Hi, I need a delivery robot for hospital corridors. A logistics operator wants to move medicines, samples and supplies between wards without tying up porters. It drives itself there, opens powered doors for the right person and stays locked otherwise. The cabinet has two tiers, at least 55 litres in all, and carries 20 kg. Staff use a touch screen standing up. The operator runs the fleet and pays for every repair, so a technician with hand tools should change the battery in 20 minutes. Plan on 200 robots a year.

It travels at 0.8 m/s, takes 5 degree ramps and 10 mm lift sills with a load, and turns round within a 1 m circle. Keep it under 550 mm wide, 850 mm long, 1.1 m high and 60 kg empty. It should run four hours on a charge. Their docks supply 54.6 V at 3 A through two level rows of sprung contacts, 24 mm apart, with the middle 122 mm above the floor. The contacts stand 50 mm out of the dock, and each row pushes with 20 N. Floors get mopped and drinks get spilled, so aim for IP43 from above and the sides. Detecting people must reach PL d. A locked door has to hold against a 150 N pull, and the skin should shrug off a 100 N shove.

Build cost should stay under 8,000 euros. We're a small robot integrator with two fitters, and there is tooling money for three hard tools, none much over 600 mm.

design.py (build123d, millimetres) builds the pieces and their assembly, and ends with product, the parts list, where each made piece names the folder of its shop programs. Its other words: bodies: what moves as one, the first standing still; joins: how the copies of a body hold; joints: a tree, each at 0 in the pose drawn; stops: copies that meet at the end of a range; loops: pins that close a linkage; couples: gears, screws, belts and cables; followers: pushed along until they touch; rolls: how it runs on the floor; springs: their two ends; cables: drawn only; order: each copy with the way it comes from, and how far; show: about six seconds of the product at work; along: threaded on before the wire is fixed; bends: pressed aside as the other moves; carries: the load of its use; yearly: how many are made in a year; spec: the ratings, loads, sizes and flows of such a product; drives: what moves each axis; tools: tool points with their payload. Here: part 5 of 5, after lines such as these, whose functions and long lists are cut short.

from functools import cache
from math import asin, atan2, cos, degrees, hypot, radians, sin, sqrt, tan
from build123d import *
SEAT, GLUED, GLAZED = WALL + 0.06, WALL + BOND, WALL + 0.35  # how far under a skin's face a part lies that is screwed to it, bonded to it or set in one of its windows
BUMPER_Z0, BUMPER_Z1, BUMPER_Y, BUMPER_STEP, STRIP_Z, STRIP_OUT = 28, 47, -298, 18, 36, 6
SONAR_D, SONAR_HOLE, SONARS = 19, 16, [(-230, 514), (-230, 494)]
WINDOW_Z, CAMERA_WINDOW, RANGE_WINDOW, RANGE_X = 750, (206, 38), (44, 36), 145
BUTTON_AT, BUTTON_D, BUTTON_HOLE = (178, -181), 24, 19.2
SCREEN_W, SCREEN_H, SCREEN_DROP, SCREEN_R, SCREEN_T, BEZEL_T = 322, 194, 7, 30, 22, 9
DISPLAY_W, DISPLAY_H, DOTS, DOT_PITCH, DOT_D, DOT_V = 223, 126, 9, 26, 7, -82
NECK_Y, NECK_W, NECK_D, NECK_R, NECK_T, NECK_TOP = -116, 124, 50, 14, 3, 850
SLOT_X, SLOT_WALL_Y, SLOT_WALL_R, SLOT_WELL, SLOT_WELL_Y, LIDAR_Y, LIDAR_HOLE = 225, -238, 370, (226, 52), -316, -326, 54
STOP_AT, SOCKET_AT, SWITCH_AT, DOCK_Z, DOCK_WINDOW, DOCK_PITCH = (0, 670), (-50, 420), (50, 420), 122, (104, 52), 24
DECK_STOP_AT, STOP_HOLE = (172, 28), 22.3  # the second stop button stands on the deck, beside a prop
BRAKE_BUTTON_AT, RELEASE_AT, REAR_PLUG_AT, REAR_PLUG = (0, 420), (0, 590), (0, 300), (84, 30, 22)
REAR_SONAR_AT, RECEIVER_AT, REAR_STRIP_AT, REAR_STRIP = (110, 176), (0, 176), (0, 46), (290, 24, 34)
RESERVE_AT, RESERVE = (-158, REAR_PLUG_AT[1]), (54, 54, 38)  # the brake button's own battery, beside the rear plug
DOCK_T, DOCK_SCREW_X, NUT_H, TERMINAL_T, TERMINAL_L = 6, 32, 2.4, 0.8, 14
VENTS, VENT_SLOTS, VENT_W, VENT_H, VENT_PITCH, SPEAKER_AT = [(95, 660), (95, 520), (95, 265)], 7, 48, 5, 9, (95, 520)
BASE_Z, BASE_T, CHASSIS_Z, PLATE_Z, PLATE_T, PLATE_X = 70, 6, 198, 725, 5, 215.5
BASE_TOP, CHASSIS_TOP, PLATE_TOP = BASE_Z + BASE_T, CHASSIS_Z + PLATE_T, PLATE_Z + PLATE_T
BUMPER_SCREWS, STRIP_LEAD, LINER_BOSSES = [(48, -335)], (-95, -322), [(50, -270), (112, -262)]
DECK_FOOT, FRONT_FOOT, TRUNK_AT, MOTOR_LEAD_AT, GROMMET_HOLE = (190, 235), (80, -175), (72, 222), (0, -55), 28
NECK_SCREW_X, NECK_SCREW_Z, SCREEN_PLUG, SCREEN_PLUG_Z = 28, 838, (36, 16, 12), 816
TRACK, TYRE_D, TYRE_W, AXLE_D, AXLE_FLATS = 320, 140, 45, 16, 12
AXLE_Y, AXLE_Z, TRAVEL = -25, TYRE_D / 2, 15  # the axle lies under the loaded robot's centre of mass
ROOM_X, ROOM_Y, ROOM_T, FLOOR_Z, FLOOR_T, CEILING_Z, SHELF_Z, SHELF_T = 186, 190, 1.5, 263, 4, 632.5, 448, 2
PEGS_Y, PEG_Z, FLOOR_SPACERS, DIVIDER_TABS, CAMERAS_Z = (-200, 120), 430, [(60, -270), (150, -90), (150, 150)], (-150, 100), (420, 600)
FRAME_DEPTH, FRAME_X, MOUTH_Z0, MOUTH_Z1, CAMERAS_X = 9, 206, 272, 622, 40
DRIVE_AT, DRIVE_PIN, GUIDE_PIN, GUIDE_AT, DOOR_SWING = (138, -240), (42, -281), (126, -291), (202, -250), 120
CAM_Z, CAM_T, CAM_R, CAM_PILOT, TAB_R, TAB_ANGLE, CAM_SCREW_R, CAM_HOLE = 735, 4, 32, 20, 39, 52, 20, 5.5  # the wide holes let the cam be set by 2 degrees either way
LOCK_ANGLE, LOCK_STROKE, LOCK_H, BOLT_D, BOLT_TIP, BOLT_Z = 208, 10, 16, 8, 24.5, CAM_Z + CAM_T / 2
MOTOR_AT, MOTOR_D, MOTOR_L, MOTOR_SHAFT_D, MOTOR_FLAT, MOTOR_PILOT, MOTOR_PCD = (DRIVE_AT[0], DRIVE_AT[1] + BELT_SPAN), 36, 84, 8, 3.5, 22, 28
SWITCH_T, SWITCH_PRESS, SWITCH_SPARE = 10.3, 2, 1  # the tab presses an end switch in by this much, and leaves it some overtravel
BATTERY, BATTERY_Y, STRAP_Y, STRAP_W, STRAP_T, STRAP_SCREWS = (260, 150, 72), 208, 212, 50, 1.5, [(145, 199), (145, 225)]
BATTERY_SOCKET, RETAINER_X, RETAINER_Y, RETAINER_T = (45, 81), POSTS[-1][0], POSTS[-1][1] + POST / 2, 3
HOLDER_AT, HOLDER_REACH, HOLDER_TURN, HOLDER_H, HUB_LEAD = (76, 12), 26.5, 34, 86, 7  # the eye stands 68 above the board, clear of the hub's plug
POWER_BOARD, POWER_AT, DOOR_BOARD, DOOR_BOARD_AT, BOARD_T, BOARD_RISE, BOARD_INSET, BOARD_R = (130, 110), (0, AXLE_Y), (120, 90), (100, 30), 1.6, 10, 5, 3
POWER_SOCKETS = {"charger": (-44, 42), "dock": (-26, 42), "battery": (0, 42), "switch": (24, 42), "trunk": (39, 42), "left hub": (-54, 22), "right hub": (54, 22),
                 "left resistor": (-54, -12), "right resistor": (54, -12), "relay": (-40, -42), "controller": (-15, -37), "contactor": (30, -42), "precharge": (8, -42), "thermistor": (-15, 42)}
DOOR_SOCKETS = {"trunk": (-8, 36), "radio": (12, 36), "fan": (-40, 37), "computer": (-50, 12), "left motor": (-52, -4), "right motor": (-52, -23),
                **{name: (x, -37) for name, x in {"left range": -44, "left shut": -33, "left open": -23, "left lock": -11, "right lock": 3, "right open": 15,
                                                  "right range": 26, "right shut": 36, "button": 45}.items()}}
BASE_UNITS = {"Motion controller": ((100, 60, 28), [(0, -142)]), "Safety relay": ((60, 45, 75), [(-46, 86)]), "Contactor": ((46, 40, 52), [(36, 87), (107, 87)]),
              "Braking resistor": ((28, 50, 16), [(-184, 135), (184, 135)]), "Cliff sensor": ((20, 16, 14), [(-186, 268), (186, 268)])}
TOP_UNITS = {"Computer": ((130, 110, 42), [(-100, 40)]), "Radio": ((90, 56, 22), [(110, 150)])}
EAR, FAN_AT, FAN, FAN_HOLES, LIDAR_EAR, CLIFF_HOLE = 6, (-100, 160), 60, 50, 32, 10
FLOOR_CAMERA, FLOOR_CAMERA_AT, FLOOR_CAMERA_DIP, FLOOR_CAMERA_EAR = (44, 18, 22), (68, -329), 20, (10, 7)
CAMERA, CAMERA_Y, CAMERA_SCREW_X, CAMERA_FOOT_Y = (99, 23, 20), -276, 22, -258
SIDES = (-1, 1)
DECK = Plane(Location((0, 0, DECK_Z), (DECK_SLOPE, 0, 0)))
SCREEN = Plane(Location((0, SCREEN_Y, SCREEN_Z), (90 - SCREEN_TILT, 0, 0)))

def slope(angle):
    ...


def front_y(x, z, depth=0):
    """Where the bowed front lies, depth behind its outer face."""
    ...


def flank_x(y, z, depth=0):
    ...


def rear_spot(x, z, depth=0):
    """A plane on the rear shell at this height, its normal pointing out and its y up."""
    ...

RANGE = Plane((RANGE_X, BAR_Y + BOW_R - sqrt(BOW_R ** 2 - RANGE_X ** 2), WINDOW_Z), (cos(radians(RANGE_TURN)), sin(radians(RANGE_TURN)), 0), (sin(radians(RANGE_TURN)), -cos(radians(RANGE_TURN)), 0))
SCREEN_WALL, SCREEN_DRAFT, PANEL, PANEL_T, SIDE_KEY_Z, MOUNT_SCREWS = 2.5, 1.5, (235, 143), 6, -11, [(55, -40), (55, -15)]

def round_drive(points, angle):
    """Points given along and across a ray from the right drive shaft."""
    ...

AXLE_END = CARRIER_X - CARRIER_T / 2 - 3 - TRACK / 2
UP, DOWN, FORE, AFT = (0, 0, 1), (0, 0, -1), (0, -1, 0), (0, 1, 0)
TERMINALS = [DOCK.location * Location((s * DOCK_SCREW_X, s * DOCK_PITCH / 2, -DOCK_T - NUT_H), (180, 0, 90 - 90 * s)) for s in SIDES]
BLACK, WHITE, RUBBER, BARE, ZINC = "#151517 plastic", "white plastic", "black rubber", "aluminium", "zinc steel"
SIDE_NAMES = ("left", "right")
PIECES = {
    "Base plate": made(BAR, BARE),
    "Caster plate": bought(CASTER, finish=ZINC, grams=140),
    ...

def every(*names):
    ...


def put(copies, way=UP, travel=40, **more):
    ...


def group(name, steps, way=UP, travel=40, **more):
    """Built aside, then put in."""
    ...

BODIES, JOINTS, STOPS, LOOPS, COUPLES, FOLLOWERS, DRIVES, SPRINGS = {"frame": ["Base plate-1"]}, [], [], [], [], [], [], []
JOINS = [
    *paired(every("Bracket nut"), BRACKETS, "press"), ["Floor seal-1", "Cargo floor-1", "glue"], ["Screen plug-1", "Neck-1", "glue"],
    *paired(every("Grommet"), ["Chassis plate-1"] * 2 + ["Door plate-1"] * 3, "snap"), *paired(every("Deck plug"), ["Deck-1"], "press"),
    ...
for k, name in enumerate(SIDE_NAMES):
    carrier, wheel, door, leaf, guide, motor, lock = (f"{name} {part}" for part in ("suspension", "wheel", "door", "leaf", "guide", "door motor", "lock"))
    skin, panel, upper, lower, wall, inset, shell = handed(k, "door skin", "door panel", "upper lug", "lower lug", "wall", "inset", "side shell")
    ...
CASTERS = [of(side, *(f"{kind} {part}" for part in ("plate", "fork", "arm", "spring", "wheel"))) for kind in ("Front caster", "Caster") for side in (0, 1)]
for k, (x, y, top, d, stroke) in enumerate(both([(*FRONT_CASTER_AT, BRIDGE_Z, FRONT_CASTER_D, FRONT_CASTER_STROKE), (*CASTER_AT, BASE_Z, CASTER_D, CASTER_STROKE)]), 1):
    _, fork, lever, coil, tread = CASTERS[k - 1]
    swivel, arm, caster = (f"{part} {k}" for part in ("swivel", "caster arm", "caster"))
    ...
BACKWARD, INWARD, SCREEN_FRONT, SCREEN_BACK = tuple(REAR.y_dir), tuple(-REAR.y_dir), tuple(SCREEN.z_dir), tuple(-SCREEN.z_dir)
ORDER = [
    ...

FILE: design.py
    *group("rear shell", [
        put("Rear shell"), put(["Stop button-1"] + every("Main switch", "Charging socket", "Brake button", "Release lock", "Rear sonar", "Dock receiver", "Rear strip"), BACKWARD, 50),
        *group("dock", [put("Dock holder"), put("Dock contact", BACKWARD, 15), put("Contact screw", BACKWARD, 20), put(every("Contact nut")[:4], INWARD, 15),
                        put("Ring terminal", INWARD, 15), put(every("Contact nut")[4:], INWARD, 15)], INWARD, 60),
        put(every("Panel nut")[1:] + ["Stop nut-1"] + every("Speaker", "Vent filter", "Rear plug", "Reserve battery"), INWARD, 60)], BACKWARD, 90),
    put(every("Left rear guard", "Right rear guard"), BACKWARD, 50), put(every("Rear screw", "Guard screw"), BACKWARD), put("Neck heel", UP, 70),
    *group("screen", [put("Screen bezel"), put(every("Bezel insert", "Display", "Microphone array"), SCREEN_BACK, 20),
                      *group("screen back", [put("Screen mount"), put("Spigot insert", AFT, 15), put("Mount insert", SCREEN_FRONT, 15), put("Screen back", SCREEN_FRONT),
                                             put(every("Screen plate", "Side key"), SCREEN_FRONT, 25), put("Mount screw", SCREEN_FRONT, 25)], SCREEN_BACK, 30), put("Bezel screw", SCREEN_BACK, 30)]),
    put("Spigot screw", AFT),
]

BEND, SOCKET_H, UNIT_SOCKET_Z = 3.5, 10, 7  # a cable's radius in diameters; where it ends in a board's socket and in a unit's
POWER, DATA = "#d2601a plastic", "#3a6ea5 plastic"


def cable(d, *points, finish=RUBBER, start="frame"):
    """From point to point, with a bend at each corner."""
    points = [Vector(p) for p in points]
    ways = [(b - a).normalized() for a, b in zip(points, points[1:])]
    through = [(points[0], ways[0])]
    for point, u, v in zip(points[1:], ways, ways[1:]):
        half = u.get_angle(v) / 2
        reach, cut = BEND * d * slope(half), BEND * d * (1 / cos(radians(half)) - 1)
        through += [(point - u * reach, u), (point + (v - u).normalized() * cut, (u + v).normalized()), (point + v * reach, v)]
    through.append((points[-1], ways[-1]))
    return {"d": d, "finish": finish, "through": [["frame" if k else start, [round(c, 2) for c in p], [round(c, 4) for c in way]] for k, (p, way) in enumerate(through)]}


def rising(spot, z0, z1):
    return [(*spot, z0), (*spot, z1)]


def flat(z, *spots):
    return [(*spot, z) for spot in spots]


def power_socket(name, z):
    """From the socket up to z."""
    x, y = POWER_SOCKETS[name]
    return rising((POWER_AT[0] + x, POWER_AT[1] + y), BASE_TOP + BOARD_RISE + BOARD_T + SOCKET_H, z)


def door_socket(name, z):
    x, y = DOOR_SOCKETS[name]
    return rising((DOOR_BOARD_AT[0] + x, DOOR_BOARD_AT[1] + y), PLATE_TOP + BOARD_RISE + BOARD_T + SOCKET_H, z)


def unit_socket(name, x, way, reach, z=None, copy=0):
    """Out of a unit's front (way = -1) or rear socket, x from its middle, and then up to z."""
    (size, spots), floor = (BASE_UNITS[name], BASE_TOP) if name in BASE_UNITS else (TOP_UNITS[name], PLATE_TOP)
    x, y, low = spots[copy][0] + x, spots[copy][1] + way * (size[1] / 2 + 4), floor + UNIT_SOCKET_Z
    return [(x, y, low), (x, y + way * reach, low), *([(x, y + way * reach, z)] if z else [])]


def rear_part(at, depth, reach):
    """Out of the back of a part in the rear shell, which is seen from behind."""
    return [rear_spot(*at, k).origin for k in (depth, depth + reach)]


def trunk(side, x, y):
    return SIDES[side] * TRUNK_AT[0] + x, TRUNK_AT[1] + y


def back(points):
    return points[::-1]


def past_chassis(x, z):
    """From z up through the gap between the chassis plate and the rear shell."""
    return [rear_spot(x, height, 7.5).origin for height in (z, CHASSIS_TOP + 12)]


def to_rear_plug(x, way):
    """Along the rear shell into its plug, from below (way = -1) or from above."""
    return [rear_spot(x, REAR_PLUG_AT[1] + way * (REAR_PLUG[1] / 2 + k), GLUED + REAR_PLUG[2] - 6).origin for k in (25, 0)]


def service_loop(riser, x, turn=470):
    """From a trunk to the rear shell's plug, with enough slack to stand the shell aside and unplug it."""
    end = rear_part((x, REAR_PLUG_AT[1]), GLUED + REAR_PLUG[2], 40)
    return [(*riser, turn), (x, end[1].Y, turn), *back(end)]


def side_cables(k):
    s, name = SIDES[k], SIDE_NAMES[k]
    hub, resistor, wheel_end = power_socket(f"{name} hub", 194), power_socket(f"{name} resistor", 182), TRACK / 2 + AXLE_END
    encoder = PLATE_TOP - MOTOR_L + 8
    cables = [cable(HUB_LEAD, *flat(AXLE_Z, (s * wheel_end, AXLE_Y), (s * 75, AXLE_Y)), (s * 75, AXLE_Y, 100), (s * 80, AXLE_Y - 32, 194), *back(hub), finish=POWER, start=f"{name} suspension"),
              cable(4, *resistor, *flat(182, (s * 88, AXLE_Y + 23), (s * 184, AXLE_Y + 23)), *back(unit_socket("Braking resistor", 0, -1, 15, 182, k))),
              cable(4, *door_socket(f"{name} motor", 774 - 6 * k), *rising((MOTOR_LEAD_AT[0] + 5, MOTOR_LEAD_AT[1] - 3 * s), 774 - 6 * k, encoder),
                    *flat(encoder, (s * MOTOR_AT[0], MOTOR_LEAD_AT[1]), (s * MOTOR_AT[0], MOTOR_AT[1] + MOTOR_D / 2 - 2))),
              cable(3, *flat(BASE_TOP + 14, (s * FLOOR_CAMERA_AT[0], FLOOR_CAMERA_AT[1]), (s * FLOOR_CAMERA_AT[0], -245)), *back(unit_socket("Motion controller", s * 16, -1, 24)), finish=DATA),
              cable(3, *unit_socket("Cliff sensor", 0, -1, 12, 172, k), *flat(172, (s * 172, 200), (s * 172, -130), (s * 95, -196)), *back(unit_socket("Motion controller", s * 32, -1, 20, 172)))]
    # The sonars are chained along the front shell, and one lead a side is plugged in from above before the deck goes on
    chain, case = [Vector(s * flank_x(y, z, 7), y, z) for y, z in back(SONARS)], SONAR_HOLE / 2 - 0.25
    cables += [cable(2.5, a + (b - a).normalized() * case, b - (b - a).normalized() * case) for a, b in zip(chain, chain[1:])]
    x, y, z = chain[-1]
    cables.append(cable(2.5, *rising((x, y), z + case, 655), *rising((s * flank_x(y, PLATE_Z, 10), y), 690, 760), *flat(760, (s * 191, -205), (s * 191, -160)),
                        (s * 191, -75, 783), *back(unit_socket("Computer", 8 * s - 30, -1, 30, 783))))
    tail = [(s * x, y) for x, y in round_drive([(76, -6)], LOCK_ANGLE)][0]
    cord, riser = rear_part((RELEASE_AT[0] + 2 * s, RELEASE_AT[1]), 30, 22), trunk(1, 4 * s, 5)
    cables.append(cable(3, *cord, (cord[1].X, cord[1].Y, 495 - 4 * s), *rising(riser, 495 - 4 * s, 786), *flat(786, (24 + 2 * s, 120), (24 + 2 * s, -20)),
                        *flat(778, (s * 69, -84), (s * 69, -150), (s * 56, -195)), *rising(tail, 776, PLATE_TOP + LOCK_H), finish="steel"))  # the lock's release cord in its sheath
    targets = {"lock": (round_drive([(68, 4)], LOCK_ANGLE)[0], LOCK_H), "shut": (round_drive([(57, -3)], TAB_ANGLE)[0], SWITCH_T), "open": (round_drive([(57, -3)], TAB_ANGLE + DOOR_SWING)[0], SWITCH_T)}
    for j, part in enumerate(["shut", "open", "lock", "range"]):
        z = 764 + 3.5 * j
        start = door_socket(f"{name} {part}", z)
        lane = [(start[0][0], -110), (102 + 4 * j, -200)] if k else [(68, -70), (68, -152), (-50, -152 - 4 * j), (-56, -195)]
        if part == "range":
            end = [RANGE.from_local_coords((0, 0, depth)) for depth in (-11, -22)]
            end = [(s * 108, -282, z), *((s * p.X, p.Y, p.Z) for p in back(end))]
        else:
            (x, y), height = targets[part]
            end = rising((s * x, y), z, PLATE_TOP + height)
        cables.append(cable(2.5, *start, *flat(z, *lane), *end))
    cables.append(cable(3, *rear_part((s * SPEAKER_AT[0], SPEAKER_AT[1]), GLUED + 22, 14), rear_spot(s * 76, 370, 24).origin, *to_rear_plug(s * 38, 1)))
    cables.append(cable(3, *past_chassis(s * REAR_SONAR_AT[0], REAR_SONAR_AT[1] + case), *to_rear_plug(s * 38, -1)))
    camera, riser = (CAMERAS_X - 16, ROOM_Y + ROOM_T + 7, CAMERAS_Z[k]), trunk(0, 6 * s, -4)
    cables.append(cable(4, camera, (-20, *camera[1:]), (*riser, camera[2]), (*riser, 768), *back(unit_socket("Computer", 28 + 6 * s, 1, 16, 768)), finish=DATA))
    lead = [(TERMINALS[k] * Pos(TERMINAL_L + reach, 0, TERMINAL_T / 2)).position for reach in (0, 12)]
    cables.append(cable(3, *lead, *past_chassis(lead[1].X, 180), *to_rear_plug(-s * 26, -1), finish=POWER))
    return cables


# Rails
#   48 V   battery through its 30 A fuse; 11 A rated and 33 A peak for the hubs, through two contactors in series and a 15 A fuse each; charged at 54.6 V 3 A from dock or socket
#   24 V   power board, 5 A, of which 4.8 are used: safety relay, lidar and both contactor coils 0.5 A, the door board's converter 2.1 A, and the next two rails
#   DOOR   24 V through the safety relay's instant contact and the trunk: door motors (0.4 A peak each) and locks (0.2 A each)
#   BRAKE  24 V through a delayed contact of the safety relay: the hubs' brake coils (0.48 A each); without it the brakes are on
#   12 V   power board, 1.2 A: its own processor by 3.3 V, motion controller, floor cameras, cliff and rear sensors.  Door board, 4 A: computer, display, radio, fan, flank sonars
#   5 V    door board, 1 A: range sensors, and by 3.3 V the door encoders.  Computer: cameras, microphones, side key
# Loads and inputs
#   hub motors, encoders, brakes   the hub's own driver; one lead each (48 V on 2 x 0.75 mm2 a pole, CAN, brake pair, resistor pair) to the power board
#   door motors, encoders, locks   a DRV8871 and a MOSFET each on the door board; leads through the grommet and over the door plate
#   end switches, bolt contacts    door board. The shut switch only slows the door; it runs on until the bolt's contact shows the bolt in its notch, and the robot leaves only then
#   range sensors, deck button, fan   door board, one lead each
#   both stop buttons      safety relay: it cuts DOOR at once, has the hubs slow down, which takes up to 0.68 s, and after 0.7 s drops both contactors and BRAKE; the computer stays alive
#   lidar's two OSSDs, both contact strips   safety relay: it drops both contactors and BRAKE at once. The protective field reaches 0.9 m past the bumper, for a loaded stop
#                          from full speed down the steepest ramp; a warning field of 1.6 m has the controller slow down before that
#   contactors             one contact of the safety relay each; their mirror contacts lie in its feedback loop, so that a welded one bars the reset. The first closes without current,
#                          the power board charges the hubs through 68 ohm for 0.4 s, and it lets the second close once they are within 5 V of the battery
#   gauge, pack thermistor, dock, charger, reserve and drive voltages   the power board's processor, which counts the charge and reports on CAN
#   brake button           feeds BRAKE while it is held, so that a stopped robot can be pushed; with the 24 V dead, a relay on the power board puts it on the reserve battery
#   lidar's scans, floor cameras, cliff sensors, rear sonars, dock receiver   motion controller, by Ethernet and RS485; it keeps to 0.8 m/s ahead, 0.1 m/s astern and 1.5 m/s2, built up over 0.3 s
#   display, cameras, speakers, flank sonars   computer; microphones and side key by the display's hub
# All that is in the rear shell is wired to one plug, and the screen to one in the neck's mouth. Both boards have a conformal coat
SAFETY, BATTERY_LEAD_Z, NECK_LEAD_Y = "yellow plastic", BASE_TOP + STRAP_T + BATTERY_SOCKET[1], NECK_Y - NECK_D / 2 + NECK_T + SCREEN_PLUG[2] / 2
CABLES = [
    cable(7, (0, BATTERY_Y + BATTERY_SOCKET[0], BATTERY_LEAD_Z), *back(power_socket("battery", BATTERY_LEAD_Z)), finish=POWER),
    cable(3, (POWER_SOCKETS["thermistor"][0], BATTERY_Y + BATTERY_SOCKET[0], BATTERY_LEAD_Z), *back(power_socket("thermistor", BATTERY_LEAD_Z)), finish=DATA),
    cable(7, *power_socket("contactor", 140), *back(unit_socket("Contactor", -4, -1, 25, 140)), finish=POWER),
    cable(7, *unit_socket("Contactor", 12, -1, 25), *back(unit_socket("Contactor", -9, -1, 25, copy=1)), finish=POWER),
    cable(3, *power_socket("precharge", 130), *back(unit_socket("Contactor", -16, -1, 12, 130))),
    cable(6, *power_socket("trunk", 172), *rising(trunk(1, 2, -4), 172, 776), *back(door_socket("trunk", 776)), finish=POWER),
    cable(4, *power_socket("switch", 164), (*trunk(1, -6, 2), 164), *service_loop(trunk(1, -6, 2), 18)),
    cable(5, *power_socket("charger", 166), (*trunk(0, 2, 6), 166), *service_loop(trunk(0, 2, 6), -30), finish=POWER),
    cable(4, *power_socket("dock", 160), (*trunk(0, 6, -1), 160), *service_loop(trunk(0, 6, -1), -20, 460), finish=POWER),
    cable(4, *unit_socket("Safety relay", -18, 1, 14, 182), (*trunk(0, 0, -6), 182), *service_loop(trunk(0, 0, -6), -10, 480), finish=SAFETY),
    cable(4, *unit_socket("Motion controller", 12, 1, 15, 182), (12, 100, 182), (*trunk(1, 2, 6), 182), *service_loop(trunk(1, 2, 6), 30, 460), finish=DATA),
    cable(4, *unit_socket("Computer", 14, 1, 16, 782), (*trunk(0, 0, 7), 782), *service_loop(trunk(0, 0, 7), 10, 520)),
    cable(5, *power_socket("controller", 132), *back(unit_socket("Motion controller", -38, 1, 18, 132))),
    cable(4, *power_socket("relay", 128), *back(unit_socket("Safety relay", 12, -1, 15, 128))),
    cable(4, *unit_socket("Motion controller", -4, 1, 15, 140), (-12, 20, 140), *back(unit_socket("Safety relay", 21, -1, 15, 140))),
    cable(4, *unit_socket("Safety relay", 15, 1, 14), *back(unit_socket("Contactor", -10, 1, 15.5)), finish=SAFETY),
    cable(4, *unit_socket("Contactor", 10, 1, 15), *back(unit_socket("Contactor", -10, 1, 15, copy=1)), finish=SAFETY),
    cable(4, *(DECK.from_local_coords((*DECK_STOP_AT, z)) for z in (-42, -57)), (DECK_STOP_AT[0], 100, 741), (DECK_STOP_AT[0], 205, 760), *rising(trunk(1, 8.5, 0), 760, 188), (84, 150, 188),
          *back(unit_socket("Safety relay", -6, 1, 14, 188)), finish=SAFETY),
    cable(3, *flat(102, (-15, LIDAR_Y + 25), (-15, -232), (-88, -205)), (-88, 38, 118), *back(unit_socket("Safety relay", -8, -1, 13, 118)), finish=SAFETY),
    cable(4, (STRIP_LEAD[0], front_y(STRIP_LEAD[0], BUMPER_Z1, 1), STRIP_Z), *rising(STRIP_LEAD, STRIP_Z, 106), (STRIP_LEAD[0], 44, 112), *back(unit_socket("Safety relay", -18, -1, 15, 112)), finish=SAFETY),  # two cores
    cable(4, *rear_part(STOP_AT, 42, 17), rear_spot(-20, 600, 54).origin, *to_rear_plug(-18, 1), finish=SAFETY),
    *(cable(d, *rear_part(at, depth, 22), *to_rear_plug(x, 1)) for d, at, depth, x in ((4, SWITCH_AT, 24, 28), (4, SOCKET_AT, 22, -28), (3, BRAKE_BUTTON_AT, 24, 0))),
    cable(3, *past_chassis(RECEIVER_AT[0], RECEIVER_AT[1] + SONAR_HOLE / 2 - 0.25), *to_rear_plug(0, -1)),
    cable(3, *(rear_spot(x, REAR_PLUG_AT[1], 16).origin for x in (RESERVE_AT[0] + RESERVE[0] / 2, -REAR_PLUG[0] / 2)), finish=POWER),
    cable(2, *rear_part(REAR_STRIP_AT, 0, 7.5), *past_chassis(76, REAR_STRIP_AT[1]), *to_rear_plug(32, -1), finish=SAFETY),

    cable(5, (0, LIDAR_Y + 25, 94), (0, -225, 94), *back(unit_socket("Motion controller", 0, -1, 22)), finish=DATA),
    cable(5, *unit_socket("Motion controller", -20, 1, 18, 176), (-34, 100, 176), *rising(trunk(0, -6, 2), 176, 775), *back(unit_socket("Computer", 2, 1, 18, 775)), finish=DATA),
    cable(5, *door_socket("computer", 775), *back(unit_socket("Computer", 48, -1, 18, 775))),
    cable(4, *door_socket("radio", 768), *back(unit_socket("Radio", 10, -1, 15, 768))),
    cable(5, *unit_socket("Radio", -32, -1, 18, 775), *back(unit_socket("Computer", 50, 1, 26, 775)), finish=DATA),
    cable(3, *door_socket("fan", 763), (0, FAN_AT[1], 763), *flat(PLATE_TOP + 8, (-40, FAN_AT[1]), (FAN_AT[0] + FAN / 2, FAN_AT[1]))),
    cable(5, *unit_socket("Computer", 30, -1, 18, 775), *rising((MOTOR_LEAD_AT[0] - 4, MOTOR_LEAD_AT[1]), 775, 700), *rising((-14, NECK_Y), 700, 745),
          *rising((-37, NECK_LEAD_Y), 780, SCREEN_PLUG_Z), (-SCREEN_PLUG[0] / 2, NECK_LEAD_Y, SCREEN_PLUG_Z), finish=DATA),
    cable(5, (SCREEN_PLUG[0] / 2, NECK_LEAD_Y, SCREEN_PLUG_Z), *rising((40, NECK_LEAD_Y), SCREEN_PLUG_Z, 740), *rising((0, NECK_Y), 740, NECK_TOP + 10),
          SCREEN.from_local_coords((0, -25, -15)), finish=DATA),
    *(cable(2, *(SCREEN.from_local_coords(p) for p in ((x, -40, -13), (x, DOT_V, -13), (x, DOT_V, -SCREEN_WALL - 3))), finish=finish) for x, finish in ((20, POWER), (26, DATA))),
    cable(2, *(SCREEN.from_local_coords((x, 0, -13.5)) for x in (-45, SCREEN_WALL + 5 - SCREEN_W / 2))),
    cable(4, *unit_socket("Computer", 0, -1, 15, 772), (-95, -65, 772), *flat(WINDOW_Z, (-85, -110), (-85, -135), (-40, -180), (-40, CAMERA_Y)), finish=DATA),
    cable(3, *door_socket("button", 763), (172, -110, 763), *flat(742, (BUTTON_AT[0], -150)), DECK.from_local_coords((*BUTTON_AT, -48)), DECK.from_local_coords((*BUTTON_AT, -24))),
    *side_cables(0), *side_cables(1),
]

LOCKS, DOORS, SWIVELS = [f"{name} lock" for name in SIDE_NAMES], [f"{name} door" for name in SIDE_NAMES], [f"swivel {k}" for k in range(1, 5)]
product = {
    "name": "Hospital delivery robot",
    "yearly": 200,
    "pieces": {name: piece if "bought" in piece else {"folder": name.lower().replace(" ", "_"), **piece} for name, piece in PIECES.items()},
    "bodies": BODIES, "joins": JOINS, "joints": JOINTS, "stops": STOPS, "loops": LOOPS, "couples": COUPLES, "followers": FOLLOWERS,
    "bends": [*(["Door gasket-1", copy] for copy in every("Left door panel", "Right door panel", "Meeting seal")), *(["Meeting seal-1", copy] for copy in every("Left door panel", "Left door skin")),
              *([copy, "Chassis plate-1"] for copy in every("Helper spring"))],
    "springs": SPRINGS, "drives": DRIVES, "cables": CABLES, "order": ORDER,
    "rolls": {"along": FORE, "wheels": [*([f"{name} wheel", f"Hub tyre-{k}"] for k, name in enumerate(SIDE_NAMES, 1)), *([f"caster {k}", parts[-1]] for k, parts in enumerate(CASTERS, 1))]},
    "tools": [{"on": "Cargo floor-1", "at": [0, -60, FLOOR_Z + FLOOR_T], "payload_kg": 20}],
    "carries": [{"on": ["Cargo floor-1"], "newtons": 200}, {"on": ["Shelf-1"], "newtons": 100}],
    "show": [{"move": {"roll": 500}, "seconds": 1.5}, {"move": dict.fromkeys(LOCKS, LOCK_STROKE), "seconds": 0.3}, {"move": dict.fromkeys(DOORS, DOOR_SWING), "seconds": 1.8},
             {"move": dict.fromkeys(DOORS, 0), "seconds": 1.5}, {"move": dict.fromkeys(LOCKS, 0), "seconds": 0.3}, {"move": {"roll": 0, **dict.fromkeys(SWIVELS, 180)}, "seconds": 1.2}],
    # IP43 is the rating aimed at from above and from the sides: the deck's seams are sealed and the others lap; the underside is open round the wheels
    "spec": {"grams": 50000, "volts": 48, "watts": 127, "ip": 43},
}
